Hello,

Our institute develops battery packs. We and our partner laboratories weld them by hand, first one end and then the other, and the welds scatter too much to compare results. We need a double-sided spot welding workstation for nickel strip on 18650 cells. Our workshop will build 60 a year for us and the partners.

Today's module has 16 cells in two rows of eight, 20 mm apart along a row and 24 mm between rows; the strip is 8 × 0.15 mm. We make about one module a minute, and once loaded, both ends must be welded within 30 s. Both contacts of a pair must land on the cell's cap, 6.6 mm across. We vary the contact force from 6 to 16 N per contact, and the current up to 5,000 A. Later packs will have faces up to 500 × 320 mm and weigh 20 kg with their fixture. The motions must reach them, though new tooling may hold them.

The machine stands indoors (IP20) in a space 1,250 mm wide, 1,750 deep and 2,100 high. Only the operator's screen may stand outside that, over the aisles in front and on the right, by up to 600 mm. It is rolled into place and may weigh 450 kg. The operator stands, and loads at a height of 850 to 1,050 mm. There is 220 V, 16 A, for a machine of up to 3 kW, and air at 0.4 to 0.7 MPa from an 8 mm tube.

The operator's hands must be out of danger whenever anything moves, and opening a guard door must stop it. EN 60204-1 applies.

One machine, with its weld supplies, should cost us no more than €22,000 to build. Our workshop saws, mills, turns, welds and prints. Firms nearby cast, mould, forge, cut and bend sheet, grind, coat and assemble circuit boards.

Regards

The designer's answer:

**What the cap and the minute demand**

Offset tips 1.5 mm across, 3.6 mm apart, span 5.1 mm of the 6.6 mm cap. That leaves 0.75 mm up and down for every error between needle and cell. Sideways there is 1.8 mm. I allow 1.2 s for one cell: step, press, weld, draw back.

**Both ends at once**

One head, with the pack turned half way, needs 32 × 1.2 = 38 s before anyone has turned it. Two opposed heads need 16 × 1.2 = 19 s. They also push against each other through the cell, so the fixture carries little side load.

**The pack travels, the heads climb**

Heads that do all the moving need a feed and a lift on each side: four servo axes, with heavy weld cables bending two ways. Lifting the pack instead puts about 35 kg, or 343 N, on one lift all the time.

So a carriage feeds the pack 600 mm front to rear, and a lift on each side raises one head by 400 mm. A head and its saddle should stay below 10 kg, or 98 N. That makes three servo axes. At the front of its stroke the carriage offers the fixture to the operator, on a deck 954 mm above the floor.

**One drive, used three times**

A belt is cheaper, but if it breaks, a head falls past its motor's brake. I use 16 mm ball screws of 10 mm lead, each with a 200 W servo. Rated thrust is 2π × 0.64 / 0.010 × 0.9 = 362 N, and the peak is 1,074 N. The feed needs 35 kg × 5 m/s² = 175 N.

The same motor size, screw type, bearings and 15 mm guides serve all three axes, which holds the cost down. An angular contact pair at the motor end takes the thrust. The far bearing's outer ring floats, so the screw can grow. One rail of each pair lies against dowels, and the blocks align the other. Buffers are met 12 mm beyond each end of the stroke.

**Contact force from a spring, not from air**

Pressing two needles at 6 N each with a 25 mm cylinder takes 12 / 491 = 0.024 MPa, where seal friction rules. So the cylinder only drives the head to its end stop, and springs set the force.

Each needle has its own slide and a spring of 1 N/mm. A fine-threaded adjuster sets 1 to 15 N of preload. After landing, the head moves on by 40 − 36.35 = 3.65 mm, so the weld sees 4.65 to 18.65 N whatever the air pressure. Two needles need 37 N at most, and the cylinder gives 196 N at 0.4 MPa. Each head's two slot sensors fire the weld once both needles have yielded by 2.5 mm. The supply must delay the pulse until the head has gone the last 1.15 mm, or the force is 1.15 N lower.

**Keeping 5,000 A in the copper**

Slit copper holders grip bought 3 mm needles of alumina-strengthened copper. Between holder and slide lie 4 mm of phenolic laminate. Sleeves insulate the screws, and ceramic pins keep the two poles apart.

Sixteen pulses of 10 ms a minute give 5,000 × √(0.16 / 60) = 258 A effective. A 50 mm² cable usually carries about 285 A continuously. The needles' tips do not stand such a pulse: (5,000 / 1.77)² × 0.010 = 80,000 A²s/mm⁴ is about what melts copper. No pulse may pass 24,000, which is 3 ms at 5,000 A, and that weld has to be tested.

**A clamp whose force stays in the carriage**

A 50 mm cylinder presses a pad on the fixture with 785 N at 0.4 MPa and 1,374 N at 0.7. It stands on an arm that reaches forward from a mast on the carriage, so this force never reaches the guides. About the mast's rear edge the moment is 1,374 × 0.345 = 474 N·m. The two front M5 screws take most of it, 3.6 kN each, or about 250 MPa.

The fixture is milled from phenolic laminate, which insulates and bears spatter. Its sides come off by hand, and the welded rows slide out. A mould would tie the laboratories to one module.

**Frame, table and guard for 60 a year**

A welded steel frame needs a large welding jig, and machining after welding. Sawn 40 × 40 aluminium profile needs only small drill jigs, and a laboratory can alter it.

The table is 12 mm aluminium, about 48 kg. The same plate in steel weighs 140 kg and brings 370 kg to 462, over the limit. It is laser-cut, and a strip is ground flat for the feed.

Most parts of the axes are milled from 6061 blocks. The cabinet's doors and panels are laser-cut, bent and powder-coated steel; the windows are 4 mm acrylic. Bush, adjusters and sleeves are turned. Nothing needs a pattern or a mould, which serves the cost aim.

**Leads that move**

The carriage's two hoses and two cables lie side by side in an energy chain of 38 mm radius: 6.3 diameters for a 6 mm hose, 12.7 for a 3 mm cable. The chain's lower run lies in a trough under a slot in the table. Each head's leads hang in loops, with 560 mm free for the lower weld cable and 500 mm for the others. Near the top of a lift, the weld cable loops may brush the side mullion, so each wears a braided polyester sleeve between its tie and its clip, slipped on before the second lug is crimped. The model draws these cables bare.

**Hands, doors and mains**

No stroke starts unless two green buttons are held; on release the servo axes stop, and the clamp and the heads draw back. Six coded switches on the guard and rear doors, and the stop button, drop both contactors, close the lift brakes and vent the air. The two doors before the weld supplies have a coded switch each as well, because 79 mm stay open above each supply, enough for a hand. Through a safety relay of their own, these two take off the drives' torque, close the brakes and vent the air, but leave the supplies on for setting. Screwed inner screens cover the mains bay behind the front doors. The touch screen hangs on a swivel arm at the right.

**Building and servicing it**

Cabinet frame, controls and table come first. Then come feed, carriage and the two lifts, each lift built on the bench and lowered through the table. Guard, weld supplies, panels and pendant follow.

The far bearing is pressed on while the loose screw stands on an anvil, so no force passes through the thrust bearings. The cabinet's side doors open on the lift motors, the guard and rear doors on the feed and the lifts. To reach the servo drives, the left inner screen comes off.

**Check against the brief**

- Both ends in 30 s: about 20 s with the clamp's stroke; to be tested.
- One module a minute at 5,000 A: to be tested with 3 ms pulses, as the brief sets no length. They bring the tips to (5,000 / 1.77)² × 0.003 = 24,000 A²s/mm⁴, while 10 ms would melt them; the supplies are rated for the current; cable and needle heat are to be tested.
- Both contacts on the cap: to be tested. Under 200 N the feed rails sink by an estimated 0.13 mm, partly because of the chain's slot.
- Force 6 to 16 N: met, 4.7 to 18.7 N.
- Later packs: met for the motions, which cover 545 mm of the deck's length and reach 358 mm above it, for faces of 500 × 320 mm. With today's stop and clamp only 385 × 159 mm is usable, so large packs need a new mast.
- 20 kg: met by the drive, with 175 N of its rated 362 N; stiffness to be tested.
- Space: met with the doors shut, 1,120 × 1,549 × 1,885 mm without plugs and hoses, in 1,250 × 1,750 × 2,100 mm. Whether these and the light curtain fit in the 201 mm of depth that are left is to be checked. The screen on its arm stands out by up to 495 mm at the right and 265 mm in front, where 600 mm is allowed.
- Mass: about 370 kg by estimate; to be weighed. Rolling: met, as three of the four castors would bear 370 / 3 = 123 kg each, and are rated for 150 kg.
- Loading height: met, 954 mm, between 850 and 1,050 mm.
- Mains: met, about 8 A of 16 A, or 1.8 kW of 3 kW, with all units at rated load. Air: met, 8 mm inlet, and the forces hold at 0.4 MPa.
- Door stops: four guard doors, two rear doors and two before the weld supplies make eight, and each has a coded switch; the stops are to be tested.
- IP20 and EN 60204-1: to be tested.
- Hand safety: to be tested for the operator, whose hands the two buttons hold; missed for a bystander, for want of a light curtain and of switches on the cabinet's four side doors. From there, fingers reach up through a 22 mm gap before each lift to its head plate, so these doors need coded switches too.
- €22,000: not costed; bought units, outside work and workshop hours have to be summed before release. Shared drives, stock profile and the lack of moulds serve it.

Weak spots that I accept unless I name a change:

- The front opening has no light curtain, so the two buttons protect the operator but not a bystander. It needs one that acts as letting go of the buttons does. The deck comes within 88 mm of the frame's front, so the curtain must stand ahead of the frame, by a distance that follows from the stopping time, still to be measured.
- Each drive housing's motor pilot and bearing seat are cut in two set-ups, and the disc coupling must take the offset, which is to be measured on the first housings and compared with the coupling's limit.
- The cut edges of table, floor, fan panel, foot plates and pendant back need deburring by hand.

The curtain and the side doors' switches are not in the model that follows yet, and I hold the release for them; the pulse limit must be set in the supplies before the first weld.

design.py (build123d, millimetres) builds the pieces and their assembly, and ends with product, the parts list, where each made piece names the folder of its shop programs. Part 1 of 6:

FILE: design.py
"""Double-sided battery spot welding workstation: a feed carriage with a clamp between two lifts, each with a twin-needle head, in a guarded frame."""

import math
from collections import defaultdict
from contextlib import contextmanager
from functools import cache

from build123d import *


UP, DOWN = Vector(0, 0, 1), Vector(0, 0, -1)
RIGHT, LEFT = Vector(1, 0, 0), Vector(-1, 0, 0)
BACK, FRONT = Vector(0, 1, 0), Vector(0, -1, 0)
BOTH = (-1, 1)


def grid(xs, ys, zs):
    """All points with these coordinates; each is a number or several."""
    xs, ys, zs = ([v] if isinstance(v, (int, float)) else v for v in (xs, ys, zs))
    return [(x, y, z) for x in xs for y in ys for z in zs]


def pair(half, middle=0):
    return (middle - half, middle + half)


# Threads and holes
PITCH = {3: 0.5, 4: 0.7, 5: 0.8, 6: 1, 8: 1.25, 10: 1.5, 16: 2}
CLEARANCE = {3: 3.4, 4: 4.5, 5: 5.5, 6: 6.6, 8: 9, 10: 11}
COUNTERBORE = {3: 6, 4: 7.5, 5: 9.5, 6: 11}
CAP_HEAD = {3: (5.5, 2.5), 4: (7, 3), 5: (8.5, 4), 6: (10, 5), 8: (13, 6)}  # ISO 4762: head, key
BUTTON_HEAD = {3: (5.7, 2), 4: (7.6, 2.5), 5: (9.5, 3), 6: (10.5, 4), 8: (14, 5), 10: (17.5, 6)}  # ISO 7380: head, key
SUNK_HEAD = 2.24  # ISO 10642: head over thread
DRILL_POINT = 0.3  # height of a 118 degree point over its diameter
LEAD_IN = 0.5
CLINCH = {4: (5.4, 7.9, 2), 6: (8.7, 11, 4)}  # self-clinching nuts: hole, body, height
WASHER, STEEL_WASHER, TOOTHED_WASHER = (6.4, 12, 1.6), (4.3, 9, 0.8), (6.4, 11, 0.7)  # nylon M6, ISO 7089 M4, DIN 6798 M6
DOWEL, DOWEL_L = 5, 16
DIAMOND_SHANK, DIAMOND_HEAD, DIAMOND_LAND = (5.02, 6), (4.95, 6), 1  # the second pin of a pair: diameter, length; its shank is 5 p6
MAGNET, STRIP_MAGNET, GLUE_PLAY = (10, 3), (4, 2), 0.1  # diameter, height; a seat in laminate is that much wider, for epoxy

# Frame: 40 x 40 profile with 8 mm slots
WIDTH, DEPTH, ROOF = 1100, 1400, 1750
BAR, HALF = 40, 20
SLOT, LIP, SLOT_ROOM, SLOT_FLOOR = 8.2, 4.3, 20, 11.2  # opening, its depth, the width behind it, the whole depth
CORE, KEYHOLE, END_THREAD = 6.8, 6.5, 15
UNDERSIDE, CABINET_TOP, TABLE_T = 110, 770, 12
TABLE = CABINET_TOP + TABLE_T
POST_X = WIDTH / 2 - HALF
SPAN_X, SPAN_Y = WIDTH - 2 * BAR, DEPTH - 2 * BAR
MIDDLE_Y = DEPTH / 2
CABINET_RAILS = (UNDERSIDE + HALF, CABINET_TOP - HALF)
CABINET_Z, CABINET_H = (UNDERSIDE + CABINET_TOP) / 2, CABINET_TOP - UNDERSIDE - 2 * BAR
SIDE_POST = 370  # from the middle of a side
CROSS_RAILS_Y = pair(320, MIDDLE_Y)
SILL_Z, MID_RAIL_Z, LINTEL_Z, TOP_RAIL_Z = TABLE + HALF, 1340, 1455, ROOF - HALF
MULLION_X = 282
BAY_W, OPENING_W = POST_X - MULLION_X - BAR, 2 * MULLION_X - BAR
BAY_X = (POST_X + MULLION_X) / 2
LOW_BAY_H, HIGH_BAY_H, REAR_BAY_H = MID_RAIL_Z - SILL_Z - BAR, TOP_RAIL_Z - MID_RAIL_Z - BAR, TOP_RAIL_Z - SILL_Z - BAR
LOW_BAY_Z, HIGH_BAY_Z, REAR_BAY_Z = (MID_RAIL_Z + SILL_Z) / 2, (TOP_RAIL_Z + MID_RAIL_Z) / 2, (TOP_RAIL_Z + SILL_Z) / 2
SIDE_BAY_W, HALF_BAY_W = (SPAN_Y - BAR) / 2, (SPAN_X - BAR) / 2
SHELF_POST_Y = 570
ROOF_RAILS_Y = (60, 160, MIDDLE_Y)
SIDE_SILL_BOLTS_Y, REAR_SILL_BOLTS_X = (190, 620, 1210), pair(310)
SILLS = [*[grid(x, SIDE_SILL_BOLTS_Y, 0) for x in pair(POST_X)], grid(REAR_SILL_BOLTS_X, DEPTH - HALF, 0), grid(pair(BAY_X), HALF, 0)]
SILL_BOLTS = sum(SILLS, [])
TABLE_SCREWS = grid(pair(440), CROSS_RAILS_Y, 0) + grid(pair(150), HALF, 0)
TABLE_SUNK = 1.3  # their heads under the top, so that they fill the slot nuts

# Feet; a foot plate's origin is the middle of its post, x and y run inward
FOOT_PLATE = (110, 220, 10)
FOOT_AT, CASTOR_AT, CASTOR_HOLES = (30, 30), (42, 155), 24
FOOT_PLATE_SCREWS = ((70, 0), (0, 175))
FOOT_D, WHEEL_D, CASTOR_H, CASTOR_TRAIL = 90, 75, 97, 22
CASTOR_SWIVELS = {(-1, 1): 180, (1, 1): -90, (-1, -1): 180, (1, -1): 90}  # by side and by the way inward

# Sheet work
SKIN, BEND_R = 1.2, 2
DOOR_GAP, DOOR_T, PANEL_T = 2, 18, 30
PANEL_SCREWS, PANEL_GAP = 200, TOOTHED_WASHER[2]  # toothed washers fill the gap at each side of a fixed panel, and earth it
SIDE_PANEL_W = SPAN_Y / 2 - SIDE_POST - HALF
FRONT_DOOR_W, SIDE_DOOR_W, CABINET_DOOR_H = HALF_BAY_W - 2 * DOOR_GAP, SIDE_POST - HALF - DOOR_GAP - 1, CABINET_H - 2 * DOOR_GAP
PULL, PULL_CUT, PULL_CAP, PULL_IN, PANE_PULL_IN = (40, 106), (34, 98), 8, 54, 66
CLINCH_HOLE, _, CLINCH_H = CLINCH[6]
FLOOR_T, FLOOR_INSET = 1.2, 8
FLOOR_SCREWS = grid(pair(POST_X), pair(250, MIDDLE_Y), 0) + grid(pair(200), (HALF, DEPTH - HALF), 0) + grid(0, CROSS_RAILS_Y, 0)
SHELF_T, SHELF_X, SHELF_Y = 3, (-140, 114), (BAR + 4, SHELF_POST_Y + 16)
SHELF_SCREWS = grid(MULLION_X - BAY_X, (140, 400), 0) + [(74, SHELF_POST_Y, 0)]
SHELF_WAY, SHELF_WAY_D = (95, 66), 16  # for the pendant's leads
FAN, FAN_T, FAN_HOLES, FAN_Z = 120, 25, 52.5, 140  # 120 mm fan, holes 105
FILTER_AT, FILTER_T = (-270, 200), 10  # the cooling air comes in under the drives
INLETS = {"mains": (-120, -200), "air": (150, 40), "switch": (-120, 160), "earth": (-70, -130)}
KNOB_SHAFT = (6, 24)  # of the main switch: diameter, and how far it reaches behind the panel's face
REGULATOR_AT, REGULATOR_HOLES = (60, 40), pair(20)  # outside, on the inlet panel
SCREEN_LUGS, SCREEN_LUG, LUG_REACH = pair(140), (20, 5), 2 * HALF - 4  # from a front door's middle; width, thickness; from screw to screw
DOOR_EARTH, STRAP_WAY = 11, 8  # a door's earth stud behind its face, and the notch that its strap passes

# Hinges, framed doors and panes
HINGE_H, HINGE_LEAF, HINGE_T, HINGE_HOLES = 48, 29, 5, 12
HINGE_AXIS = (-DOOR_GAP / 2, -HINGE_T)  # from the post's edge
CABINET_HINGES, CONTROL_HINGES, GUARD_HINGES, REAR_HINGES = 213, 75, 130, 300  # from the door's middle
SASH_W, SASH_VOID, PANE_T, PANE_Y, GROOVE = 30, (10, 14), 4, 8, 5
CONTROL_DOOR = (BAY_W - 2 * DOOR_GAP, HIGH_BAY_H - 2 * DOOR_GAP)
GUARD_DOOR = (SIDE_BAY_W - 2 * DOOR_GAP, LOW_BAY_H - 2 * DOOR_GAP)
REAR_DOOR = (HALF_BAY_W - 2 * DOOR_GAP, REAR_BAY_H - 2 * DOOR_GAP)
HANDLE_HOLES, HANDLE_IN = 48, 18
CATCH_IN, CATCH_OUT, CATCH, STRIKE_T = 40, 31, (30, 10), 1  # from the door's free edge, from the middle of the rail; its magnet's width and height
ACTUATOR_T, ACTUATOR_FOOT, ACTUATOR_HOLES = 8, 3, pair(11)  # the coded magnet of a safety switch
PANE_GAP, SMALL_PANE_GAP, PANE_HOLE = 1, 0.3, 8  # room for the acrylic to grow
PANE_SCREW, BLOCK_T, GUSSET, GUSSET_SCREW = 13, 16, 46, (32, 5)
BAY_PANE, LINTEL_PANE, SIDE_PANE = (BAY_W, LOW_BAY_H), (OPENING_W, TOP_RAIL_Z - LINTEL_Z - BAR), (SIDE_BAY_W, HIGH_BAY_H)
ROOF_BAYS = [(b - a - BAR, (a + b) / 2) for a, b in zip(ROOF_RAILS_Y, (*ROOF_RAILS_Y[1:], DEPTH - HALF))]
ROOF_BLOCKS = 200

# Screw drive of all three servo axes: z runs along the screw from the motor's face, the base lies at y = -AXIS_H
AXIS_H, SCREW_D, SCREW_LEAD = 36, 16, 10
MOTOR_SQUARE, MOTOR_PILOT, MOTOR_SHAFT, MOTOR_HOLES = 60, 50, 14, pair(35 * math.cos(math.pi / 4))  # 60 mm servo flange, PCD 70
MOTOR_L, BRAKE_MOTOR_L = 80, 115
HOUSING_W, HOUSING_TOP, HOUSING_L, CAP_T, CAP_HOLES = 68, 35, 84, 6, pair(17)
THRUST_BEARING, TAIL_BEARING = (12, 28, 16), (10, 26, 8)  # 7001 pair and 6000: bore, outside, width
NIP = 0.1  # the thrust bearing stands proud of its seat, so that the cap clamps it
THRUST_END = HOUSING_L + NIP
THRUST_Z = THRUST_END - THRUST_BEARING[2]
COUPLING_Z, CLAMP_SCREWS_Z, LOCK_NUT_Z = (14, 54), (20, 48), 56
HOUSING_FEET, HOUSING_DOWELS = (pair(25), (28, 66)), (pair(25), 47)
KEY_X, COVER_SCREWS_X, COVER_SCREW_Z = 11, pair(26), 74  # the coupling's clamp screws lie that far off the axis
NUT_D, NUT_FLANGE, NUT_HOLES = 28, 10, pair(19 * math.cos(math.pi / 4))  # SFU1610, PCD 38
NUT_BLOCK_W, NUT_BLOCK_L, NUT_BLOCK_SCREWS = 48, 44, (pair(18), (23, 37))
SENSOR_H, SENSOR_HOLES = 14.5, pair(10)
# Beyond the stroke: the limit sensor trips, the drive stops the axis within 7 mm more, a buffer is met, and it has 8 mm or more to give before metal meets
LIMIT_TRIP, OVERTRAVEL = 2, 12
BUFFER, BUFFER_X = (12, 16, 4), pair(29)  # of a lift: diameter, height, stud
BUMPER, BUMPER_AT, BUMPER_TOP = (20, 30, 6), (pair(12), 33), 45  # of the feed; they meet its nut block end on
MOTOR_TORQUE = (0.64, 1.9)  # 200 W: rated and peak, N m
THRUST = [round(torque * 2000 * math.pi / SCREW_LEAD * 0.9) for torque in MOTOR_TORQUE]

# Profile rail guides: rail width, rail height, screw, hole pitch; block width, height, length, holes across, holes along, their depth
GUIDE_15 = (15, 15, 4, 60, 34, 28, 61.4, 26, 26, 5)  # HGR15, HGH15CA
GUIDE_12 = (12, 8, 3, 25, 27, 13, 45.4, 20, 20, 3.5)  # MGN12H
GUIDE_9 = (9, 6.5, 3, 20, 20, 10, 39.9, 15, 16, 3)  # MGN9H
BLOCK_H, BLOCK_HOLES = GUIDE_15[5], GUIDE_15[7] / 2
WIPER_T, NIPPLE = 1.5, (5, 5, 23.5)  # grease nipple: diameter, length, height
PIN_OFF, PIN_PROUD = (GUIDE_15[0] + DOWEL) / 2, 3.5  # one rail of a pair is pushed against a row of dowels, and the blocks align the other
# What lies under the heads of the blocks' screws, M4 x 40, M4 x 35, M3 x 8 and M3 x 10: their tips stay 0.5 off the floor
LEG_GRIP, SADDLE_GRIP, BODY_GRIP, SLIDE_GRIP = (length - guide[9] + 0.5 for length, guide in ((40, GUIDE_15), (35, GUIDE_15), (8, GUIDE_12), (10, GUIDE_9)))

# Feed axis and carriage
FEED_STROKE, FEED_RAIL_X, FEED_RAIL_L = 600, 55, 1240
BED_W, BED_DEPTH = 140, 0.5  # a strip of the table is ground flat for the rails and the screw's supports
BED = TABLE - BED_DEPTH
FEED_MOTOR_Y, FEED_NUT_Z, FEED_PINS_Y = 412, HOUSING_L + BUMPER[1] + OVERTRAVEL, (140, 550, 910, 1320)
TAIL_W, TAIL_L, TAIL_FEET, TAIL_DOWELS = 60, 40, (pair(22), (8, 32)), (pair(22), 20)
TAIL_BLOCK_Z = FEED_NUT_Z + NUT_BLOCK_L + FEED_STROKE + OVERTRAVEL + BUMPER[1]
FEED_TAIL_Z = TAIL_BLOCK_Z + TAIL_L - TAIL_BEARING[2]
BASE_Z, LEGS_Y, LEG_SCREWS = 866, (169, 694), pair(22)
LEG = (38, 62, BASE_Z - BED - BLOCK_H)
FEED_RAIL_Y, RAIL_CAP = (sum(LEGS_Y) + FEED_STROKE - FEED_RAIL_L) / 2, (20, 20, 4)  # the cap's width and height, and half its length
PLATE_T, CHEEK_T, CHEEK_H, DECK_W = 12, 10, 64, 80
CHEEK_Z = BASE_Z + PLATE_T
DECK_Z = CHEEK_Z + CHEEK_H
CHEEK_X = pair((DECK_W - CHEEK_T) / 2 - 2)
BASE_Y, DECK_Y, MAST_Y = LEGS_Y[0] - LEG[1] / 2, 88, (645, 735)
CHEEK_WINDOW, CHEEK_PITCH, CHEEK_WINDOW_Y = (84, 42), 118, 232
CHEEK_SCREWS_Y = (180, 291, 409, 527, 635)
ARM_Z, ARM_Y, CLAMP_Y, GUIDE_Y = 1202, 335, 390, 436
MAST_H, MAST_WINDOW, MAST_PITCH = ARM_Z - CHEEK_Z, (42, 64), 80
MAST_SCREWS_Z, MAST_SCREWS_Y = (92, 192, 292), (671, 723)
MAST_TIES_X = pair(15)  # they tie the mast to the deck against the clamp's force
RIB_X, RIB_Y, RIB_H, RIB_SCREWS_Y = pair(22), 428, 108, (460, 620, MAST_SCREWS_Y[0])
CLAMP_BODY, CLAMP_HOLES, CLAMP_STROKE, CLAMP_ROD = (62, 123), 24, 95, 20  # compact cylinder, bore 50
CLAMP_PORTS = ((-38, 6, 14), (22, 37, 104))  # the mouths of its two fittings, which look to the rear
GUIDE_D, GUIDE_L, BUSH_D, BUSH_PRESS, BUSH_L, BUSH_COLLAR = 12, 188, 18, 0.06, 26, 14
BUSH_BORE = 12.1  # it closes by 0.05 in its seat
PAD, PAD_T, PAD_SPARE = (76, 140), 12, 2  # the pad lands on the fixture's sides with that much stroke to spare

# Fixture and its cells
FIXTURE_Y, FIXTURE_Z, FIXTURE, FIXTURE_SIDE_T = 270, DECK_Z + PLATE_T, (56, 190, 66), 11
FIXTURE_TOP = (150, 8)  # the hollow between the sides, where a thumb pushes them off
FIXTURE_ENDS, SLOT_PLAY, DECK_SLOT_DEPTH = pair(86), 0.2, 6.5
FIXTURE_PINS = dict(zip((5, 6), FIXTURE_ENDS))  # the heads of an M5 and an M6 screw run in slots of their own, so that it goes in one way only
CELL_D, CELL_L, CELL_PITCH, STRIP = 18.4, 65, 20, (8, 0.15, 154)  # 18650, and nickel strip
CELLS_Y, CELLS_Z = [CELL_PITCH * (k - 3.5) for k in range(8)], (20, 44)
NEST_D, NEST_SLOT, CELL_PLAY = 19, 11, 0.2  # a cell's hole, the strip's way out, and the play at each end: the largest 18650 is 18.6 x 65.2
SEAT_D, SEAT_DEPTH, SEAT_LEAD_IN = 19.6, CELL_L / 2 + STRIP[1] + CELL_PLAY - FIXTURE[0] / 2, 1.5
STRIP_GROOVE, STRIP_MAGNETS, NEEDLE_WINDOW = 8.4, pair(3 * CELL_PITCH), 12
SIDE_DOWELS_Z, SIDE_MAGNETS_Z = sum(CELLS_Z) / 2, 57
STOP_Y, STOP, STOP_MAGNETS, STOP_SCREWS = CLAMP_Y + FIXTURE[1] / 2, (48, 16, 40), pair(15), pair(17)  # it holds and senses the fixture under the clamp
STOP_SENSOR = (8, 30, 0.2)  # M8 x 1, its length, and how far its face lies back
TARGET, TARGET_SUNK = 5, 0.2  # the thread of the steel screw whose flat head the sensor sees, and how far that head lies back
PAD_Z = FIXTURE_Z + FIXTURE[2] + CLAMP_STROKE - PAD_SPARE

# Lifts, in the drive's coordinates
LIFT_STROKE, LIFT_X, LIFT_Y, LIFT_MOTOR_Z = 400, 195, 805, 681
LIFT_W, LIFT_BACK_T, LIFT_TABLE_Z = 132, 15, TABLE - LIFT_MOTOR_Z
LIFT_RAIL_X, LIFT_RAIL_Z, LIFT_RAIL_L, LIFT_PINS_Z = 44, 85, 580, (110, 340, 640)
SADDLE, SADDLE_BLOCKS = (128, 126), pair(32)
SADDLE_Z = HOUSING_L + BUFFER[1] + OVERTRAVEL + SADDLE[1] // 2
LIFT_TOP_Z = SADDLE_Z + SADDLE[1] // 2 + LIFT_STROKE + OVERTRAVEL + BUFFER[1]
SADDLE_ROOM, SADDLE_WEB, SADDLE_FACE, SADDLE_EAR = 22, 32, 40, 14
EAR_X, EAR_SCREWS_Z, EAR_DOWEL_Z = SADDLE[0] / 2 - SADDLE_EAR / 2, (-57, 0), -32
LIFT_NUT_Z, LIFT_TAIL_Z = SADDLE_Z - 20, LIFT_TOP_Z + PLATE_T - TAIL_BEARING[2]
BRACE, BRACE_X, BRACE_UP, BRACE_BACK = (120, 300), pair(24), (70, 170, 270), (35, 95)
BRACE_DOWELS = (65, 120)  # one in a brace's foot and one in its edge set a lift on the table
LIFT_TOP_SCREWS_X, COVER_T, COVER_W, SIDE_COVER_Z = pair(45), 1.5, 96, (144, 374, 604)

# Right weld head: x from the middle of the machine, y and z from the needles' middle; the left one is the same, turned over
HEAD_Z, HEAD_STROKE, FOLLOW_UP = 912, 40, 8
HEAD_PLATE_T, HEAD_PLATE_X, HEAD_PLATE_Z = 10, (85, 430), (-52, 64)
HEAD_PLATE_Y = LIFT_Y - SADDLE_FACE - HEAD_PLATE_T - MIDDLE_Y
SADDLE_DROP = LIFT_MOTOR_Z + SADDLE_Z - HEAD_Z
HEAD_RAIL_L, HEAD_BLOCK_X = 100, 150
BODY_X, BODY_W, BODY_FLOOR_T = (100, 108, 185, 205), 68, 10  # nose, the two stops, tail
BODY_Y = HEAD_PLATE_Y - GUIDE_12[5]
FLOOR_Y, NOSE_Y, SHIELD_Y = BODY_Y - BODY_FLOOR_T, 12, -14
SLIDE_Z, SLIDE_W, SLIDE_T, SLIDE_BLOCK_X, SLIDE_RAIL_L = 16, 24, 12, 143, 75
SLIDE_X, SLIDE_Y = (BODY_X[1], BODY_X[2] - FOLLOW_UP), FLOOR_Y - GUIDE_9[5]
SLIDE_RAIL_X = BODY_X[1] + 1
SPRING_WIRE, SPRING_D, SPRING_COILS, SPRING_FREE, SPRING_L, SPRING_POCKET = 0.8, 8.8, 8, 33, 25, 20  # 1 N/mm
SPRING_X, SPRING_Y = SLIDE_X[1] - SPRING_POCKET, SLIDE_Y - SLIDE_T / 2
ADJUSTER = dict(nose=(8.6, 11), thread=(10, 22), relief=(8.6, 3), knob=(16, 6))  # diameter, length; M10 x 1
NEEDLE_D, NEEDLE_L, NEEDLE_X, NEEDLE_Z = 3, 100, 69, 2.5
NEEDLE_TIP = (1.5, 5, 0.7)  # diameter, length, offset: the two tips span 5.1 of a cell's 6.6 cap
HOLDER_T, HOLDER_X, HOLDER_Z, HOLDER_SLIT = 12, (85, 101, 148), (0.7, 12, 30), (0.8, 107)  # the slit's width and where it ends
HOLDER_SCREWS, HOLDER_CLAMP, HOLDER_LUG_X = ((114, 126), 21), (94, 7.5), 138
HOLDER_PINS, PIN_HOLE, CERAMIC_PIN = (120, 144), 3, (2.97, 20)  # bonded into the slides, they keep the two poles apart, whatever the screws do
INSULATOR_T, FLAG = SLIDE_Y - SLIDE_T - HOLDER_T / 2, ((160, 172), 40)
SLEEVE = dict(bore=4.2, shank=(5.9, 11.5), collar=(9, 1.5))
SWITCH_SCREWS, SHIELD_SCREWS, SHIELD_T = (194, (-3, 21)), (195, pair(14)), 2
RAM_Y, RAM_X, RAM_BODY, RAM_HOLES, RAM_ROD = 22, 244, (40, 71), 14, 10  # compact cylinder, bore 25
RAM_PORTS, SWITCH_T = (12, 59), 7
FLOATING_JOINT = (13, 21)  # across flats, length
BRACKET_T, BRACKET_H, BRACKET_SCREWS = 12, 52, pair(27)
TERMINAL_X, TERMINAL_Z, TERMINAL_H, LUG_T, LUG_L = 296, 40, 30, 2.5, 30
BUS_BAR, BUS_HOLES = (20, 10, 56), 18
BUS_Y = HEAD_PLATE_Y - TERMINAL_H - BUS_BAR[1]
VALVE_X, VALVE, VALVE_HOLES = 372, (64, 70, 36), pair(22)
WELD_TRAVEL = NEEDLE_X - CELL_L / 2 - STRIP[1]

# Weld supplies
SUPPLY, SUPPLY_Y, SUPPLY_FOOT = (180, 460, 250), 55, 18
SUPPLY_FEET, SUPPLY_POLES, POLE_H = (pair(70), (130, 380)), (pair(35), 90), 20
SHELF_Z = MID_RAIL_Z + HALF

# Button boxes: middle, width, buttons
LEFT_BOX, RIGHT_BOX, BOX_D, BOX_H = (-303, 72, (0,)), (318, 110, pair(18)), 70, 30
BOX_BRACKET_T, BOX_BRACKET_R, BOX_FLOOR = 3, 4, 12
BOX_Z, BOX_Y, BUTTON_HOLE = TABLE + 3, -40, 22.3  # 22 mm push buttons

# Pendant and its arm
ARM_AT, ARM_REACH, ARM_SWING, ARM_FLANGE, ARM_HOLES = (467, 110), 352, [-25, 20], (130, 24), (pair(33), pair(50))
ELBOW_Z, ELBOW_RISE, ELBOW_L, ELBOW_D, ELBOW_SOCKET, COLLAR_D = 1796, 56, 126, 62, 50, 80
ARM_TUBE, SET_SCREW_X, DIMPLE = (45, 8), 102, (6.2, 1.5, 1.92)  # a set screw's dimple: diameter, depth, and how deep its tip sits
PENDANT, PENDANT_D, PENDANT_Z, PENDANT_TURN = 340, 140, 1605, 20
RIM, RIM_D, RIM_SKIN, CORNER, FACE_T, FACE_Y = 22, 26, 5, 40, 3, -65
COUPLING_HOLES, BACK_SCREWS = pair(22), pair(PENDANT / 2 - 15)
RIM_SCREWS_Y, RIM_SCREW_IN = pair(55), 10  # from inside into the corners' spigots
GRIP_X, GRIP_Y, GRIP_Z, GRIP_TUBE, GRIP_END_T = 212, -34, 125, (20, 1.5), 14
SCREEN, SCREEN_CUT, SCREEN_Z = (204, 148), (192, 138), 52  # 7 inch panel
BUTTONS_X, BUTTONS_Z = (-87, -29, 29, 87), -111

# Control backplate: x, height above its middle
BACKPLATE, BACKPLATE_T, BACKPLATE_SCREWS_X = (SPAN_X - 8, 650), 2, pair(400)  # it shuts the mains bay off from the side doors
VENT, BACKPLATE_VENTS = (84, 6), ([100 * k - 350 for k in range(8)], (252, 264, 276))
BACKPLATE_Y = CROSS_RAILS_Y[0] - HALF - BACKPLATE_T
DIN_Z, DIN_L, DIN_SCREWS = 170, 800, (-385, 0, 385)
DIN_DEVICES = {"Breaker": ([-330], 36, 82, 72), "Line filter": ([-280], 50, 90, 70), "Power unit": ([-200], 63, 125, 113), "Contactor": ([-125, -75], 45, 78, 86),
               "Safety relay": ([-20, -375], 45, 99, 114), "Two-hand relay": ([30], 45, 99, 114), "Controller": ([145], 150, 90, 86),
               "Terminal row": ([305], 135, 52, 46)}  # x of each, width, height, depth
SERVO_DRIVE, SERVO_DRIVES_X, SERVO_DRIVE_Z, SERVO_HOLES = (45, 170, 150), (-340, -270, -200), -110, pair(78)
BOARD, BOARD_AT, BOARD_HOLES, STANDOFF_H = (110, 80, 1.6), (60, -90), (pair(50), pair(35)), 10
CLAMP_VALVE_AT = (230, -90)  # on its back, outside the mains bay
BACKPLATE_WAYS, WIDE_WAY_D, EARTH_AT = {"power": (-100, 20), "signals": (300, 40)}, 50, (410, 100)
BOARD_LOADS = ("left valve", "right valve", "clamp valve", "dump valve", "left brake", "right brake")
BOARD_PLUGS = {"24 V": (-38, 26), "controller": (2, 25), "left drive": (23, 25), "right drive": (38, 25), "two-hand": (0, -33),
               **{load: (-37.5 + 15 * k, -24) for k, load in enumerate(BOARD_LOADS)}}
TABLE_EARTH, FRAME_EARTH, GUARD_EARTH = (410, 480), (410, CROSS_RAILS_Y[0] + HALF, CABINET_RAILS[0]), (POST_X - HALF, 510, SILL_Z)

# Cable ways, clips and ties
WELD_CABLE_D = 14  # H01N2-D, 50 mm2
CLIP_BORE, CLIP_WALL, CLIP_TAB, CLIP_T = 12, 1.5, 12, 2
CLIP_X, CLIP_POST, CLIP_POSTS_Z = 420, 40, (CLIP_TAB - TERMINAL_Z, 0, TERMINAL_Z - CLIP_TAB)  # three clips take the pull of a head's cables
CHAIN_X, CHAIN_Y, CHAIN_H, CHAIN_R = 98, 552, 14, 38  # the feed's energy chain: its lane, its moving end, its height and radius
CHAIN_END, CHAIN_FLANGE, CHAIN_SCREWS = (26, 24, 16), 3, pair(18, CHAIN_X)  # width, length, height
CHAIN_FIXED_Y, CHAIN_TOP = CHAIN_Y + FEED_STROKE / 2, TABLE + 52  # the upper run passes under the right head
CHAIN_FLOOR = CHAIN_TOP - CHAIN_END[2] - 2 * CHAIN_R  # the lower run lies in a trough under the table
CHAIN_L, CHAIN_LANES = 480, {6: 6.5, 3: 1.7}  # 24 links of 20; how far a hose and a cable lie off its middle, by their diameter
CHAIN_BEND_Y = (CHAIN_Y + CHAIN_FIXED_Y - CHAIN_END[1] + math.pi * CHAIN_R - CHAIN_L) / 2
CHAIN_SLOT, CHAIN_SLOT_Y, CHAIN_SLOT_R = (CHAIN_END[0] + 4, 390), 640, 6  # in the table; it guides the chain's bend
TROUGH, TROUGH_Y, TROUGH_GAP, TROUGH_WAY_D = (54, 470, CABINET_TOP - CHAIN_FLOOR + SKIN), 675, 0.5, 16  # its sides end that gap under the table
TROUGH_LUG, TROUGH_SCREWS_X, TROUGH_HOLES_Y = 20, pair(16), pair(TROUGH[1] / 2 + 11)  # each lug has two screws and a dowel between them
TROUGH_PIN_HOLE, TROUGH_FLOAT = DOWEL + 0.3, 3  # the front lug's holes are that much longer than wide
CHAIN_BRACKET, CHAIN_BRACKET_SCREWS = ((52, 74, 121), 30, 5), (63, pair(8, CHAIN_Y))  # x of its post and its arm, its length, the arm's thickness
CARRIAGE_WAY, CARRIAGE_WAY_D, BUNDLE_TWIST = (52, 648), 16, 50  # the chain's leads rise through the base, inboard of the right head, and turn that far on to the mast
MAST_CLIPS_Y, MAST_CLIP_Z = sum(MAST_SCREWS_Y) / 2, MAST_H / 2 - MAST_PITCH  # two clips hold them, the first on the mast's lowest rung
RIB_CLIP_Z, RIB_CLIP_LEAN = 50, 30  # the second is on the rib, and leans forward with the tubes' arc
TIE_BORE, CROSS_TIE_BORE, TIE_OUT, TIE_Z, TIE_X = 23, 2 * WELD_CABLE_D + 1, 22, 1290, 325  # on the shelf post, and on the rail beside it
TIE_Y, TIE_SCREW, TIE_FOOT_T = SHELF_POST_Y + HALF + TIE_OUT, 22, 4
TABLE_WAYS = {"feed motor": (0, 290), "left box": (-235, 62), "right box": (235, 62), "left lift": (-LIFT_X, 885), "right lift": (LIFT_X, 885),
              "left supply": (-MULLION_X, TIE_Y), "right supply": (MULLION_X, TIE_Y), "guard": (470, 580), "pendant": (485, 64)}
WAY_D = 25


# ---------------------------------------------------------------- features


def facing(at, z, x=None):
    return Plane(at, x_dir=x, z_dir=z).location


def block(x, y, z, mode=Mode.ADD):
    """A box between three pairs of coordinates."""
    with Locations((sum(x) / 2, sum(y) / 2, sum(z) / 2)):
        Box(abs(x[1] - x[0]), abs(y[1] - y[0]), abs(z[1] - z[0]), mode=mode)


def boss(d, length, at=(0, 0, 0), way=UP, mode=Mode.ADD):
    with Locations(facing(at, way)):
        Cylinder(d / 2, length, align=(Align.CENTER, Align.CENTER, Align.MIN), mode=mode)


def shape(points, plane=Plane.XY):
    """A sketch through points; a third number rounds that corner."""
    with BuildSketch(plane) as sketch:
        Polygon(*[p[:2] for p in points], align=None)
        for x, y, radius in (p for p in points if len(p) > 2):
            fillet(sketch.vertices().sort_by_distance((x, y, 0))[0], radius)
    return sketch.sketch


def turned(*points):
    """A body of revolution about z through (diameter, z) points."""
    return Solid.revolve(Face(Wire.make_polygon([(d / 2, 0, z) for d, z in points])), 360, Axis.Z)


def sink(section, way, spots):
    """Cuts a round hole of that section, (diameter, depth) points from its mouth, at each spot."""
    with Locations(*[facing(spot, way) for spot in spots]):
        add(turned((0, 0), *section, *([(0, section[-1][1])] if section[-1][0] else [])), mode=Mode.SUBTRACT)


def drill(d, depth, way, spots, blind=False):
    sink([(d, 0), (d, depth)] + [(0, depth + DRILL_POINT * d)] * blind, way, spots)


def tap(m, depth, way, spots, blind=False, pitch=None):
    """A thread at its major diameter; under a blind one the tap drill goes three pitches further."""
    core, deep = round(m - (pitch or PITCH[m]), 1), depth + 3 * (pitch or PITCH[m])
    sink([(m, 0), (m, depth)] + [(core, depth), (core, deep), (0, deep + DRILL_POINT * core)] * blind, way, spots)


def ream(d, depth, way, spots, blind=False):
    """An H7 hole for a dowel, bush or needle."""
    sink([(d, 0), (d, depth)] + [(d - 0.2, depth), (d - 0.2, depth + 1), (0, depth + 1 + DRILL_POINT * (d - 0.2))] * blind, way, spots)


def counterbore(m, depth, head, way, spots):
    sink([(COUNTERBORE[m], 0), (COUNTERBORE[m], head), (CLEARANCE[m], head), (CLEARANCE[m], depth)], way, spots)


def countersink(m, depth, way, spots, sunk=0):
    mouth = SUNK_HEAD * m + 2 * sunk
    sink([(mouth, 0), (CLEARANCE[m], (mouth - CLEARANCE[m]) / 2), (CLEARANCE[m], depth)], way, spots)


def bore(d, depth, way, spots, seat=False):
    """A wide round hole with a flat floor; a seat is H7 and has a lead-in."""
    sink(([(d + 2 * LEAD_IN, 0), (d, LEAD_IN)] if seat else [(d, 0)]) + [(d, depth)], way, spots)


def channel(plane, width, height, t, legs=BOTH, bend=BEND_R):
    """The section of a sheet that lies on the plane's x axis, with a leg bent up at each end named."""
    def edge(inset, radius):
        ends = [[(side * (width / 2 - inset), inset, radius), (side * (width / 2 - inset), height)] if side in legs else [(side * width / 2, inset)] for side in BOTH]
        return ends[0][::-1] + ends[1]
    return shape(edge(0, bend + t) + edge(t, bend)[::-1], plane)


def tray(width, height, depth):
    """A sheet with its face on z = 0 and four flanges."""
    extrude(channel(Plane.XZ, width, depth, SKIN), height / 2 - BEND_R - SKIN, both=True)
    extrude(channel(Plane.YZ, height, depth, SKIN), width / 2 - BEND_R - SKIN, both=True)


def window(size, radius, spots, depth, plane=Plane.XY):
    with BuildSketch(plane) as sketch:
        with Locations(*spots):
            RectangleRounded(*size, radius)
    extrude(sketch.sketch, depth, mode=Mode.SUBTRACT)


def rail_holes(guide, length):
    count = int((length - 12) // guide[3]) + 1
    return [length / 2 + guide[3] * (k - (count - 1) / 2) for k in range(count)]


def sensor_places(nut_z, stroke):
    """Limit, home and far limit along a screw; they see the nut's flange."""
    beyond = NUT_FLANGE / 2 + LIMIT_TRIP
    return [nut_z - NUT_FLANGE / 2 + step for step in (-beyond, 12, stroke + beyond)]


# ---------------------------------------------------------------- frame


def profile_section():
    mouth, room, floor = SLOT / 2, SLOT_ROOM / 2, HALF - SLOT_FLOOR
    half_slot = [(HALF, mouth), (HALF - LIP, mouth), (HALF - LIP, room), (floor + 2.9, room), (floor, room - 2.9)]
    slot = shape(half_slot + [(x, -y) for x, y in half_slot[::-1]])
    with BuildSketch() as section:
        RectangleRounded(BAR, BAR, 2)
        Circle(CORE / 2, mode=Mode.SUBTRACT)
        with PolarLocations(0, 4):
            add(slot, mode=Mode.SUBTRACT)
        with GridLocations(30, 30, 2, 2):
            Rectangle(6, 6, mode=Mode.SUBTRACT)
    return section.sketch


def profile(length, across=(), upright=(), bolts=(), tapped=(True, True)):
    """A length of profile along z. A joint's screw lies in the slot; its key passes a hole along x (across) or y (upright)."""
    floor = HALF - SLOT_FLOOR
    with BuildPart() as part:
        extrude(profile_section(), length)
        for end, way, wanted in zip((0, length), (UP, DOWN), tapped):
            if wanted:
                tap(8, END_THREAD, way, [(0, 0, end)])
        if across:
            drill(KEYHOLE, 2 * floor, LEFT, grid(floor, 0, across))
        if upright:
            drill(KEYHOLE, 2 * floor, FRONT, grid(0, floor, upright))
        if bolts:
            drill(COUNTERBORE[6], LIP, FRONT, grid(0, HALF, bolts))
            drill(CLEARANCE[6], 2 * floor, FRONT, grid(0, floor, bolts))
    return part.part


def along_side(places):
    return [y - BAR for y in places]


def along_front(places):
    return [x + SPAN_X / 2 for x in places]


def above_table(places):
    return [z - TABLE for z in places]


@cache
def make_cabinet_post():
    joints = [z - UNDERSIDE for z in CABINET_RAILS]
    return profile(CABINET_TOP - UNDERSIDE, joints, joints, tapped=(True, False))


@cache
def make_cabinet_mullion():
    return profile(CABINET_H)


@cache
def make_end_rail():
    return profile(SPAN_X, upright=along_front([0]))


@cache
def make_cabinet_side_rail():
    return profile(SPAN_Y, along_side(CROSS_RAILS_Y), along_side(pair(SIDE_POST, MIDDLE_Y)))


@cache
def make_cross_rail():
    return profile(SPAN_X)


@cache
def make_guard_post():
    joints = above_table([SILL_Z, MID_RAIL_Z, TOP_RAIL_Z])
    return profile(ROOF - TABLE, joints, joints, tapped=(False, False))


@cache
def make_front_mullion():
    return profile(ROOF - BAR - TABLE, above_table([SILL_Z, MID_RAIL_Z, LINTEL_Z]), above_table([MID_RAIL_Z]), tapped=(False, True))


@cache
def make_front_top_rail():
    return profile(SPAN_X, upright=along_front(pair(MULLION_X)))


@cache
def make_lintel():
    return profile(OPENING_W)


@cache
def make_short_rail():
    return profile(BAY_W)


@cache
def make_front_sill():
    return profile(BAY_W, bolts=[BAY_W / 2])


@cache
def make_rear_sill():
    return profile(SPAN_X, upright=along_front([0]), bolts=along_front(REAR_SILL_BOLTS_X))


@cache
def make_rear_mullion():
    return profile(REAR_BAY_H)


@cache
def make_side_sill():
    return profile(SPAN_Y, upright=along_side([MIDDLE_Y]), bolts=along_side(SIDE_SILL_BOLTS_Y))


@cache
def make_side_mid_rail():
    return profile(SPAN_Y, along_side([SHELF_POST_Y]), along_side([MIDDLE_Y]))


@cache
def make_side_top_rail():
    return profile(SPAN_Y, along_side(ROOF_RAILS_Y), along_side([MIDDLE_Y]))


@cache
def make_lower_side_mullion():
    return profile(LOW_BAY_H)


@cache
def make_upper_side_mullion():
    return profile(HIGH_BAY_H, tapped=(False, True))


@cache
def make_shelf_post():
    joint = above_table([MID_RAIL_Z])
    return profile(SHELF_Z - TABLE, joint, joint, tapped=(True, False))


@cache
def make_shelf_rail():
    return profile(SHELF_POST_Y - HALF - BAR)


@cache
def make_table():
    bed = TABLE_T - BED_DEPTH

    def feed(xs, zs, start=0):
        return [(x, FEED_MOTOR_Y + start + z, bed) for x, _, z in grid(xs, 0, zs)]

    def on_top(spots):
        return [(x, y, TABLE_T) for x, y, _ in spots]

    sensors = sensor_places(FEED_NUT_Z, FEED_STROKE)
    lift_back = LIFT_Y + AXIS_H + LIFT_BACK_T
    lift_way = (MIDDLE_Y + HEAD_PLATE_Y - 9, lift_back + 1)  # the head plate and its screws dip into it
    braces = [x + dx for x in pair(LIFT_X) for dx in BRACE_X]
    with BuildPart() as part:
        with BuildSketch():
            with Locations((0, MIDDLE_Y)):
                RectangleRounded(WIDTH, DEPTH, 2)
        extrude(amount=TABLE_T)
        block(pair(BED_W / 2), (0, DEPTH), (bed, TABLE_T), Mode.SUBTRACT)
        window((LIFT_W + 8, lift_way[1] - lift_way[0]), 2, grid(pair(LIFT_X), sum(lift_way) / 2, 0), TABLE_T)
        window(CHAIN_SLOT, CHAIN_SLOT_R, [(CHAIN_X, CHAIN_SLOT_Y)], TABLE_T)
        drill(WAY_D, TABLE_T, DOWN, [(x, y, TABLE_T) for x, y in TABLE_WAYS.values()])
        drill(CLEARANCE[6], TABLE_T, DOWN, on_top(SILL_BOLTS) + grid(braces, [lift_back + dy for dy in BRACE_BACK], TABLE_T))
        drill(CLEARANCE[8], TABLE_T, DOWN, grid(pair(MULLION_X), SHELF_POST_Y, TABLE_T))
        countersink(6, TABLE_T, DOWN, on_top(TABLE_SCREWS), TABLE_SUNK)
        ream(DOWEL, TABLE_T, DOWN, grid(braces, lift_back + BRACE_DOWELS[0], TABLE_T))
        ream(DOWEL, TABLE_T, DOWN, trough_holes(0, TABLE_T))
        tap(4, TABLE_T, DOWN, trough_holes(TROUGH_SCREWS_X, TABLE_T))
        tap(6, TABLE_T, DOWN, [(*TABLE_EARTH, TABLE_T)])
        drill(CLEARANCE[6], bed, DOWN, feed(*HOUSING_FEET) + feed(*TAIL_FEET, TAIL_BLOCK_Z))
        drill(5, bed, DOWN, feed(0, sensors))
        ream(DOWEL, bed, DOWN, feed(*HOUSING_DOWELS) + feed(*TAIL_DOWELS, TAIL_BLOCK_Z) + grid(-FEED_RAIL_X - PIN_OFF, FEED_PINS_Y, bed))
        tap(3, bed, DOWN, feed(SENSOR_HOLES, sensors))
        tap(4, bed, DOWN, grid(pair(FEED_RAIL_X), [FEED_RAIL_Y + y for y in rail_holes(GUIDE_15, FEED_RAIL_L)], bed))
    return part.part


@cache
def make_foot_plate():
    width, length, t = FOOT_PLATE
    with BuildPart() as part:
        with BuildSketch():
            with Locations((width / 2 - HALF, length / 2 - HALF)):
                RectangleRounded(width, length, 3)
        extrude(amount=t)
        drill(CLEARANCE[8], t, DOWN, [(0, 0, t)])
        drill(CLEARANCE[6], t, DOWN, [(x, y, t) for x, y in FOOT_PLATE_SCREWS])
        tap(16, t, DOWN, [(*FOOT_AT, t)])
        tap(6, t, DOWN, grid(pair(CASTOR_HOLES, CASTOR_AT[0]), pair(CASTOR_HOLES, CASTOR_AT[1]), t))
    return part.part


# ---------------------------------------------------------------- sheet work, doors and panes


def fan_screws(at, z):
    return grid(pair(FAN_HOLES, at[0]), pair(FAN_HOLES, at[1]), z)


def fan_grille(at, hole):
    window(VENT, 2.5, [(at[0], at[1] + 10 * k) for k in range(-4, 5)], SKIN)
    drill(hole, SKIN, UP, fan_screws(at, 0))


@cache
def make_cabinet_floor():
    x, y = WIDTH / 2 - FLOOR_INSET, DEPTH / 2 - FLOOR_INSET
    notch_x, notch_y = WIDTH / 2 - FOOT_PLATE[0] - 2, DEPTH / 2 - FOOT_PLATE[1] - 2
    corner = [(x, notch_y, 2), (notch_x, notch_y, 2), (notch_x, y, 2)]
    half = corner + [(-a, b, r) for a, b, r in corner[::-1]]
    with BuildPart() as part:
        extrude(shape([(side * a, MIDDLE_Y + side * b, r) for side in BOTH for a, b, r in half]), FLOOR_T, UP)
        drill(CLEARANCE[6], FLOOR_T, UP, FLOOR_SCREWS)
        fan_grille(FILTER_AT, CLINCH[4][0])
    return part.part


def cabinet_door(width):
    with BuildPart() as part:
        tray(width, CABINET_DOOR_H, DOOR_T)
        window(PULL_CUT, 1, [(PULL_IN - width / 2, 0)], SKIN)
        drill(CLINCH_HOLE, SKIN, UP, grid(width / 2 - HALF, [z + dz for z in pair(CABINET_HINGES) for dz in pair(HINGE_HOLES)], 0))
        drill(CLINCH[4][0], SKIN, LEFT, [(width / 2, 0, DOOR_EARTH)])
    return part.part


@cache
def make_front_door():
    return cabinet_door(FRONT_DOOR_W)


@cache
def make_side_door():
    return cabinet_door(SIDE_DOOR_W)


@cache
def make_inner_screen():
    """It is screwed on behind a front door, so that the mains bay opens only with a key. The door's catch and its earth strap pass its two notches."""
    x, y = FRONT_DOOR_W / 2, CABINET_DOOR_H / 2
    left, right = pair(CATCH[0] / 2 + 1, CATCH_IN - x)
    low = CABINET_RAILS[1] - CABINET_Z - CATCH_OUT - CATCH[1] / 2 - 1
    with BuildPart() as part:
        extrude(shape([(-x, -y, 2), (x - STRAP_WAY, -y), (x - STRAP_WAY, STRAP_WAY - y, 2), (x, STRAP_WAY - y), (x, y, 2), (right, y), (right, low), (left, low), (left, y), (-x, y, 2)]), SKIN, UP)
        drill(CLEARANCE[6], SKIN, UP, grid(SCREEN_LUGS, pair(CABINET_RAILS[1] - CABINET_Z - LUG_REACH), 0))
    return part.part


@cache
def make_screen_lug():
    width, t = SCREEN_LUG
    with BuildPart() as part:
        with BuildSketch():
            with Locations((0, LUG_REACH / 2)):
                RectangleRounded(width, LUG_REACH + width, 3)
        extrude(amount=t)
        drill(CLEARANCE[6], t, DOWN, [(0, 0, t)])
        tap(6, t, DOWN, [(0, LUG_REACH, t)])
    return part.part

def fixed_panel(opening):
    width = opening - 2 * PANEL_GAP
    tray(width, CABINET_H - 2 * PANEL_GAP, PANEL_T)
    for side in BOTH:
        drill(CLEARANCE[6], SKIN, LEFT * side, grid(side * width / 2, pair(PANEL_SCREWS), HALF))


@cache
def make_side_panel():
    with BuildPart() as part:
        fixed_panel(SIDE_PANEL_W)
    return part.part


@cache
def make_fan_panel():
    with BuildPart() as part:
        fixed_panel(HALF_BAY_W)
        fan_grille((0, FAN_Z), CLEARANCE[4])
    return part.part


def regulator_screws(z):
    return [(REGULATOR_AT[0] + x, REGULATOR_AT[1], z) for x in REGULATOR_HOLES]


@cache
def make_inlet_panel():
    with BuildPart() as part:
        fixed_panel(HALF_BAY_W)
        drill(CLINCH[4][0], SKIN, UP, regulator_screws(0))
        for name, d in (("mains", 20.5), ("air", WAY_D), ("switch", BUTTON_HOLE), ("earth", CLINCH_HOLE)):
            drill(d, SKIN, UP, [(*INLETS[name], 0)])
    return part.part


@cache
def make_shelf():
    with BuildPart() as part:
        with BuildSketch():
            with Locations((sum(SHELF_X) / 2, sum(SHELF_Y) / 2)):
                RectangleRounded(SHELF_X[1] - SHELF_X[0], SHELF_Y[1] - SHELF_Y[0], 3)
        extrude(amount=SHELF_T)
        window((12, 36), 2, [(SHELF_X[1], BAR + SIDE_BAY_W / 2)], SHELF_T)  # room to twist the side pane's clip in
        drill(CLEARANCE[6], SHELF_T, UP, SHELF_SCREWS + grid(SUPPLY_FEET[0], [SUPPLY_Y + y for y in SUPPLY_FEET[1]], 0))
        drill(SHELF_WAY_D, SHELF_T, UP, [(*SHELF_WAY, 0)])
    return part.part


def box_bracket(width):
    """An angle: the box stands on the outside of its long leg (z = 0), the short leg lies on the rail."""
    reach, drop = BOX_D / 2 - BOX_Y - 2, BOX_Z - CABINET_TOP + BAR - 2
    with BuildPart() as part:
        extrude(channel(Plane.YZ, reach, drop, BOX_BRACKET_T, [-1], BOX_BRACKET_R), width / 2, both=True)
        drill(CLEARANCE[4], BOX_BRACKET_T, UP, grid(pair(width / 2 - 14), -BOX_Y - reach / 2, 0))
        drill(CLEARANCE[6], BOX_BRACKET_T, BACK, grid(pair(bracket_screws(width)), -reach / 2, BOX_Z - CABINET_RAILS[1]))
    return part.part


def bracket_screws(width):
    return width / 2 - (10 if width < 100 else 20)


@cache
def make_left_box_bracket():
    return box_bracket(LEFT_BOX[1])


@cache
def make_right_box_bracket():
    return box_bracket(RIGHT_BOX[1])


def sash_section():
    """Door profile: x from the door's edge, y from its face; a void for the corner cleats, a groove for the pane."""
    with BuildSketch() as section:
        Rectangle(SASH_W, DOOR_T, align=(Align.MIN, Align.MIN))
        fillet(section.vertices(), 1)
        with Locations((2, 2)):
            Rectangle(*SASH_VOID, align=(Align.MIN, Align.MIN), mode=Mode.SUBTRACT)
        with Locations((SASH_W - GROOVE, PANE_Y)):
            Rectangle(GROOVE, PANE_T + 0.2, align=(Align.MIN, Align.MIN), mode=Mode.SUBTRACT)
    return section.sketch


def sash(length, hinges=0, handle=False, actuator=False):
    """A mitred bar of a framed door, along z about its middle."""
    with BuildPart() as part:
        extrude(sash_section(), length / 2, both=True)
        for end in BOTH:
            split(bisect_by=Plane((0, 0, end * length / 2), z_dir=(1, 0, end)), keep=Keep.BOTTOM)
        if hinges:
            tap(6, DOOR_T, BACK, grid(HALF, 0, [z + dz for z in pair(hinges) for dz in pair(HINGE_HOLES)]))
        if handle:
            drill(CLEARANCE[4], DOOR_T, BACK, grid(HANDLE_IN, 0, pair(HANDLE_HOLES)))
            tap(4, 9, FRONT, grid(HALF, DOOR_T, ACTUATOR_HOLES), blind=True)  # the switch's actuator sits behind the handle
        if actuator:  # at both ends, so that it serves doors of either hand
            tap(4, 9, FRONT, grid(HALF, DOOR_T, [z + dz for z in pair(length / 2 - CATCH_IN) for dz in ACTUATOR_HOLES]), blind=True)
    return part.part


@cache
def make_control_door_rail():
    return sash(CONTROL_DOOR[0])


@cache
def make_control_door_hinge_stile():
    return sash(CONTROL_DOOR[1], hinges=CONTROL_HINGES)


@cache
def make_control_door_stile():
    return sash(CONTROL_DOOR[1], handle=True)


@cache
def make_guard_door_rail():
    return sash(GUARD_DOOR[0], actuator=True)


@cache
def make_guard_door_hinge_stile():
    return sash(GUARD_DOOR[1], hinges=GUARD_HINGES)


@cache
def make_guard_door_stile():
    return sash(GUARD_DOOR[1])


@cache
def make_rear_door_rail():
    return sash(REAR_DOOR[0], actuator=True)


@cache
def make_rear_door_hinge_stile():
    return sash(REAR_DOOR[1], hinges=REAR_HINGES)


@cache
def make_rear_door_stile():
    return sash(REAR_DOOR[1])


def door_pane(door, gap=PANE_GAP, pull=True):
    with BuildPart() as part:
        with BuildSketch():
            Rectangle(*[size - 2 * (SASH_W - GROOVE + gap) for size in door])
        extrude(amount=PANE_T)
        if pull:
            window(PULL_CUT, 1, [(PANE_PULL_IN - door[0] / 2, 0)], PANE_T)
    return part.part


@cache
def make_control_door_pane():
    return door_pane(CONTROL_DOOR, SMALL_PANE_GAP, pull=False)


@cache
def make_guard_door_pane():
    return door_pane(GUARD_DOOR)


@cache
def make_rear_door_pane():
    return door_pane(REAR_DOOR)


def pane_mounts(width, height, corners=False, sides=(), ends=()):
    """Where a fixed pane is screwed: (x, y, the way to the frame). sides: places on the left and right edge; ends: on the top and bottom one."""
    x, y = width / 2 - PANE_SCREW, height / 2 - PANE_SCREW
    return ([(sx * x, sy * y, (sx, sy)) for sx in BOTH for sy in BOTH if corners] + [(s * x, at, (s, 0)) for s in BOTH for at in sides]
            + [(at, s * y, (0, s)) for s in BOTH for at in ends])


PANES = {"Bay pane": (BAY_PANE, pane_mounts(*BAY_PANE, True, sides=[0])),
         "Lintel pane": (LINTEL_PANE, pane_mounts(*LINTEL_PANE, True, ends=[0])),
         "Side pane": (SIDE_PANE, pane_mounts(*SIDE_PANE, True, [0], [0])),
         **{name: ((SPAN_X, depth), pane_mounts(SPAN_X, depth, depth > 100, [0] * (depth > 100), pair(ROOF_BLOCKS)))
            for name, (depth, _) in zip(("Roof strip", "Front roof pane", "Rear roof pane"), ROOF_BAYS)}}


def fixed_pane(name, ways=()):
    size, mounts = PANES[name]
    with BuildPart() as part:
        with BuildSketch():
            RectangleRounded(*[side - 2 * PANE_GAP for side in size], 2)
        extrude(amount=PANE_T)
        drill(PANE_HOLE, PANE_T, UP, [(x, y, 0) for x, y, _ in mounts])
        if ways:
            drill(WAY_D, PANE_T, UP, ways)
    return part.part


@cache
def make_bay_pane():
    return fixed_pane("Bay pane")


@cache
def make_lintel_pane():
    return fixed_pane("Lintel pane")


@cache
def make_side_pane():
    return fixed_pane("Side pane")


@cache
def make_roof_strip():
    return fixed_pane("Roof strip", [(ARM_AT[0], 0, 0)])


@cache
def make_front_roof_pane():
    return fixed_pane("Front roof pane")


@cache
def make_rear_roof_pane():
    return fixed_pane("Rear roof pane")


# ---------------------------------------------------------------- screw drive


def housing(top):
    with BuildSketch() as sketch:
        with Locations((0, (top - AXIS_H) / 2)):
            RectangleRounded(HOUSING_W, top + AXIS_H, 2)
    extrude(sketch.sketch, HOUSING_L)
    bore(MOTOR_PILOT, 4, UP, [(0, 0, 0)], seat=True)
    bore(40, LOCK_NUT_Z + 8, UP, [(0, 0, 0)])
    bore(THRUST_BEARING[1], THRUST_BEARING[2] - NIP, DOWN, [(0, 0, HOUSING_L)], seat=True)
    bore(24, HOUSING_L - LOCK_NUT_Z - 7, DOWN, [(0, 0, HOUSING_L)])
    tap(5, 12, UP, grid(MOTOR_HOLES, MOTOR_HOLES, 0), blind=True)
    tap(4, 8, DOWN, grid(CAP_HOLES, CAP_HOLES, HOUSING_L), blind=True)
    tap(6, 13, BACK, grid(HOUSING_FEET[0], -AXIS_H, HOUSING_FEET[1]), blind=True)
    ream(DOWEL, 7, BACK, grid(HOUSING_DOWELS[0], -AXIS_H, HOUSING_DOWELS[1]), blind=True)
    drill(8, top - 12, FRONT, grid(KEY_X, top, CLAMP_SCREWS_Z))  # a straight key reaches the coupling's clamp screws
    drill(6, top - 18, FRONT, [(0, top, LOCK_NUT_Z + 4)])  # and the lock nut's set screw


@cache
def make_drive_housing():
    """Of a lift: it takes two buffers and the cover."""
    with BuildPart() as part:
        housing(HOUSING_TOP)
        tap(BUFFER[2], 8, DOWN, grid(BUFFER_X, 0, HOUSING_L), blind=True)
        tap(4, 8, FRONT, grid(COVER_SCREWS_X, HOUSING_TOP, COVER_SCREW_Z), blind=True)
    return part.part


@cache
def make_feed_housing():
    with BuildPart() as part:
        housing(BUMPER_TOP)
        tap(BUMPER[2], 11, DOWN, grid(*BUMPER_AT, HOUSING_L), blind=True)
    return part.part


@cache
def make_bearing_cap():
    with BuildPart() as part:
        with BuildSketch():
            RectangleRounded(44, 44, 4)
        extrude(amount=CAP_T)
        drill(23, CAP_T, DOWN, [(0, 0, CAP_T)])
        drill(CLEARANCE[4], CAP_T, DOWN, grid(CAP_HOLES, CAP_HOLES, CAP_T))
    return part.part


def nut_block(top):
    with BuildPart() as part:
        with BuildSketch():
            with Locations((0, (top - 19) / 2)):
                RectangleRounded(NUT_BLOCK_W, top + 19, 1)
        extrude(amount=NUT_BLOCK_L)
        bore(NUT_D, NUT_BLOCK_L, UP, [(0, 0, 0)], seat=True)
        tap(5, 12, UP, grid(NUT_HOLES, NUT_HOLES, 0), blind=True)
        tap(5, 11, FRONT, grid(NUT_BLOCK_SCREWS[0], top, NUT_BLOCK_SCREWS[1]), blind=True)
    return part.part


@cache
def make_feed_nut_block():
    return nut_block(BASE_Z - BED - AXIS_H)


@cache
def make_lift_nut_block():
    return nut_block(SADDLE_ROOM)


@cache
def make_tail_block():
    """It slides over the bearing, which comes to lie at its far end; the lead-in and the bumpers are at the near one."""
    with BuildPart() as part:
        with BuildSketch():
            with Locations((0, (BUMPER_TOP - AXIS_H) / 2)):
                RectangleRounded(TAIL_W, BUMPER_TOP + AXIS_H, 2)
        extrude(amount=TAIL_L)
        bore(TAIL_BEARING[1], TAIL_L, UP, [(0, 0, 0)], seat=True)
        tap(BUMPER[2], 11, UP, grid(*BUMPER_AT, 0), blind=True)
        tap(6, 13, BACK, grid(TAIL_FEET[0], -AXIS_H, TAIL_FEET[1]), blind=True)
        ream(DOWEL, 7, BACK, grid(TAIL_DOWELS[0], -AXIS_H, TAIL_DOWELS[1]), blind=True)
    return part.part


# ---------------------------------------------------------------- carriage: y as in the machine, z from each piece's underside


@cache
def make_carriage_leg():
    width, length, height = LEG
    with BuildPart() as part:
        with BuildSketch():
            RectangleRounded(width, length, 1)
        extrude(amount=height)
        counterbore(4, height, height - LEG_GRIP, DOWN, grid(pair(BLOCK_HOLES), pair(BLOCK_HOLES), height))
        tap(6, 13, DOWN, grid(0, LEG_SCREWS, height), blind=True)
    return part.part


def plate(width, y0, y1):
    with BuildSketch() as sketch:
        with Locations((0, (y0 + y1) / 2)):
            RectangleRounded(width, y1 - y0, 2)
    extrude(sketch.sketch, PLATE_T)


def leg_screws(z):
    return grid(pair(FEED_RAIL_X), [y + dy for y in LEGS_Y for dy in LEG_SCREWS], z)


def feed_nut_screws(z):
    return grid(NUT_BLOCK_SCREWS[0], [FEED_MOTOR_Y + FEED_NUT_Z + y for y in NUT_BLOCK_SCREWS[1]], z)


@cache
def make_carriage_base():
    with BuildPart() as part:
        plate(2 * FEED_RAIL_X + LEG[0], BASE_Y, MAST_Y[1])
        counterbore(6, PLATE_T, 7, DOWN, leg_screws(PLATE_T))
        counterbore(5, PLATE_T, 5.5, DOWN, feed_nut_screws(PLATE_T))
        counterbore(5, PLATE_T, 5.5, UP, grid(CHEEK_X, CHEEK_SCREWS_Y + MAST_SCREWS_Y, 0))
        tap(5, PLATE_T, DOWN, grid(*CHAIN_BRACKET_SCREWS, PLATE_T))
        drill(CARRIAGE_WAY_D, PLATE_T, DOWN, [(*CARRIAGE_WAY, PLATE_T)])
    return part.part


@cache
def make_chain_bracket():
    """It hangs under the base, and holds the chain's end out beside the legs and below the right head."""
    (inner, post, arm), length, t = CHAIN_BRACKET
    height = BASE_Z - CHAIN_TOP
    with BuildPart() as part:
        extrude(shape([(inner, 0), (arm, 0), (arm, t), (post, t, 7), (post, height), (inner, height)], Plane.XZ.offset(-CHAIN_Y)), length / 2, both=True)
        drill(CLEARANCE[5], height, UP, grid(*CHAIN_BRACKET_SCREWS, 0))
        tap(4, t + 1, UP, grid(CHAIN_SCREWS, CHAIN_Y, 0))
    return part.part


def trough_holes(xs, z):
    return [(CHAIN_X + x, TROUGH_Y + y, z) for x, y, _ in grid(xs, TROUGH_HOLES_Y, 0)]
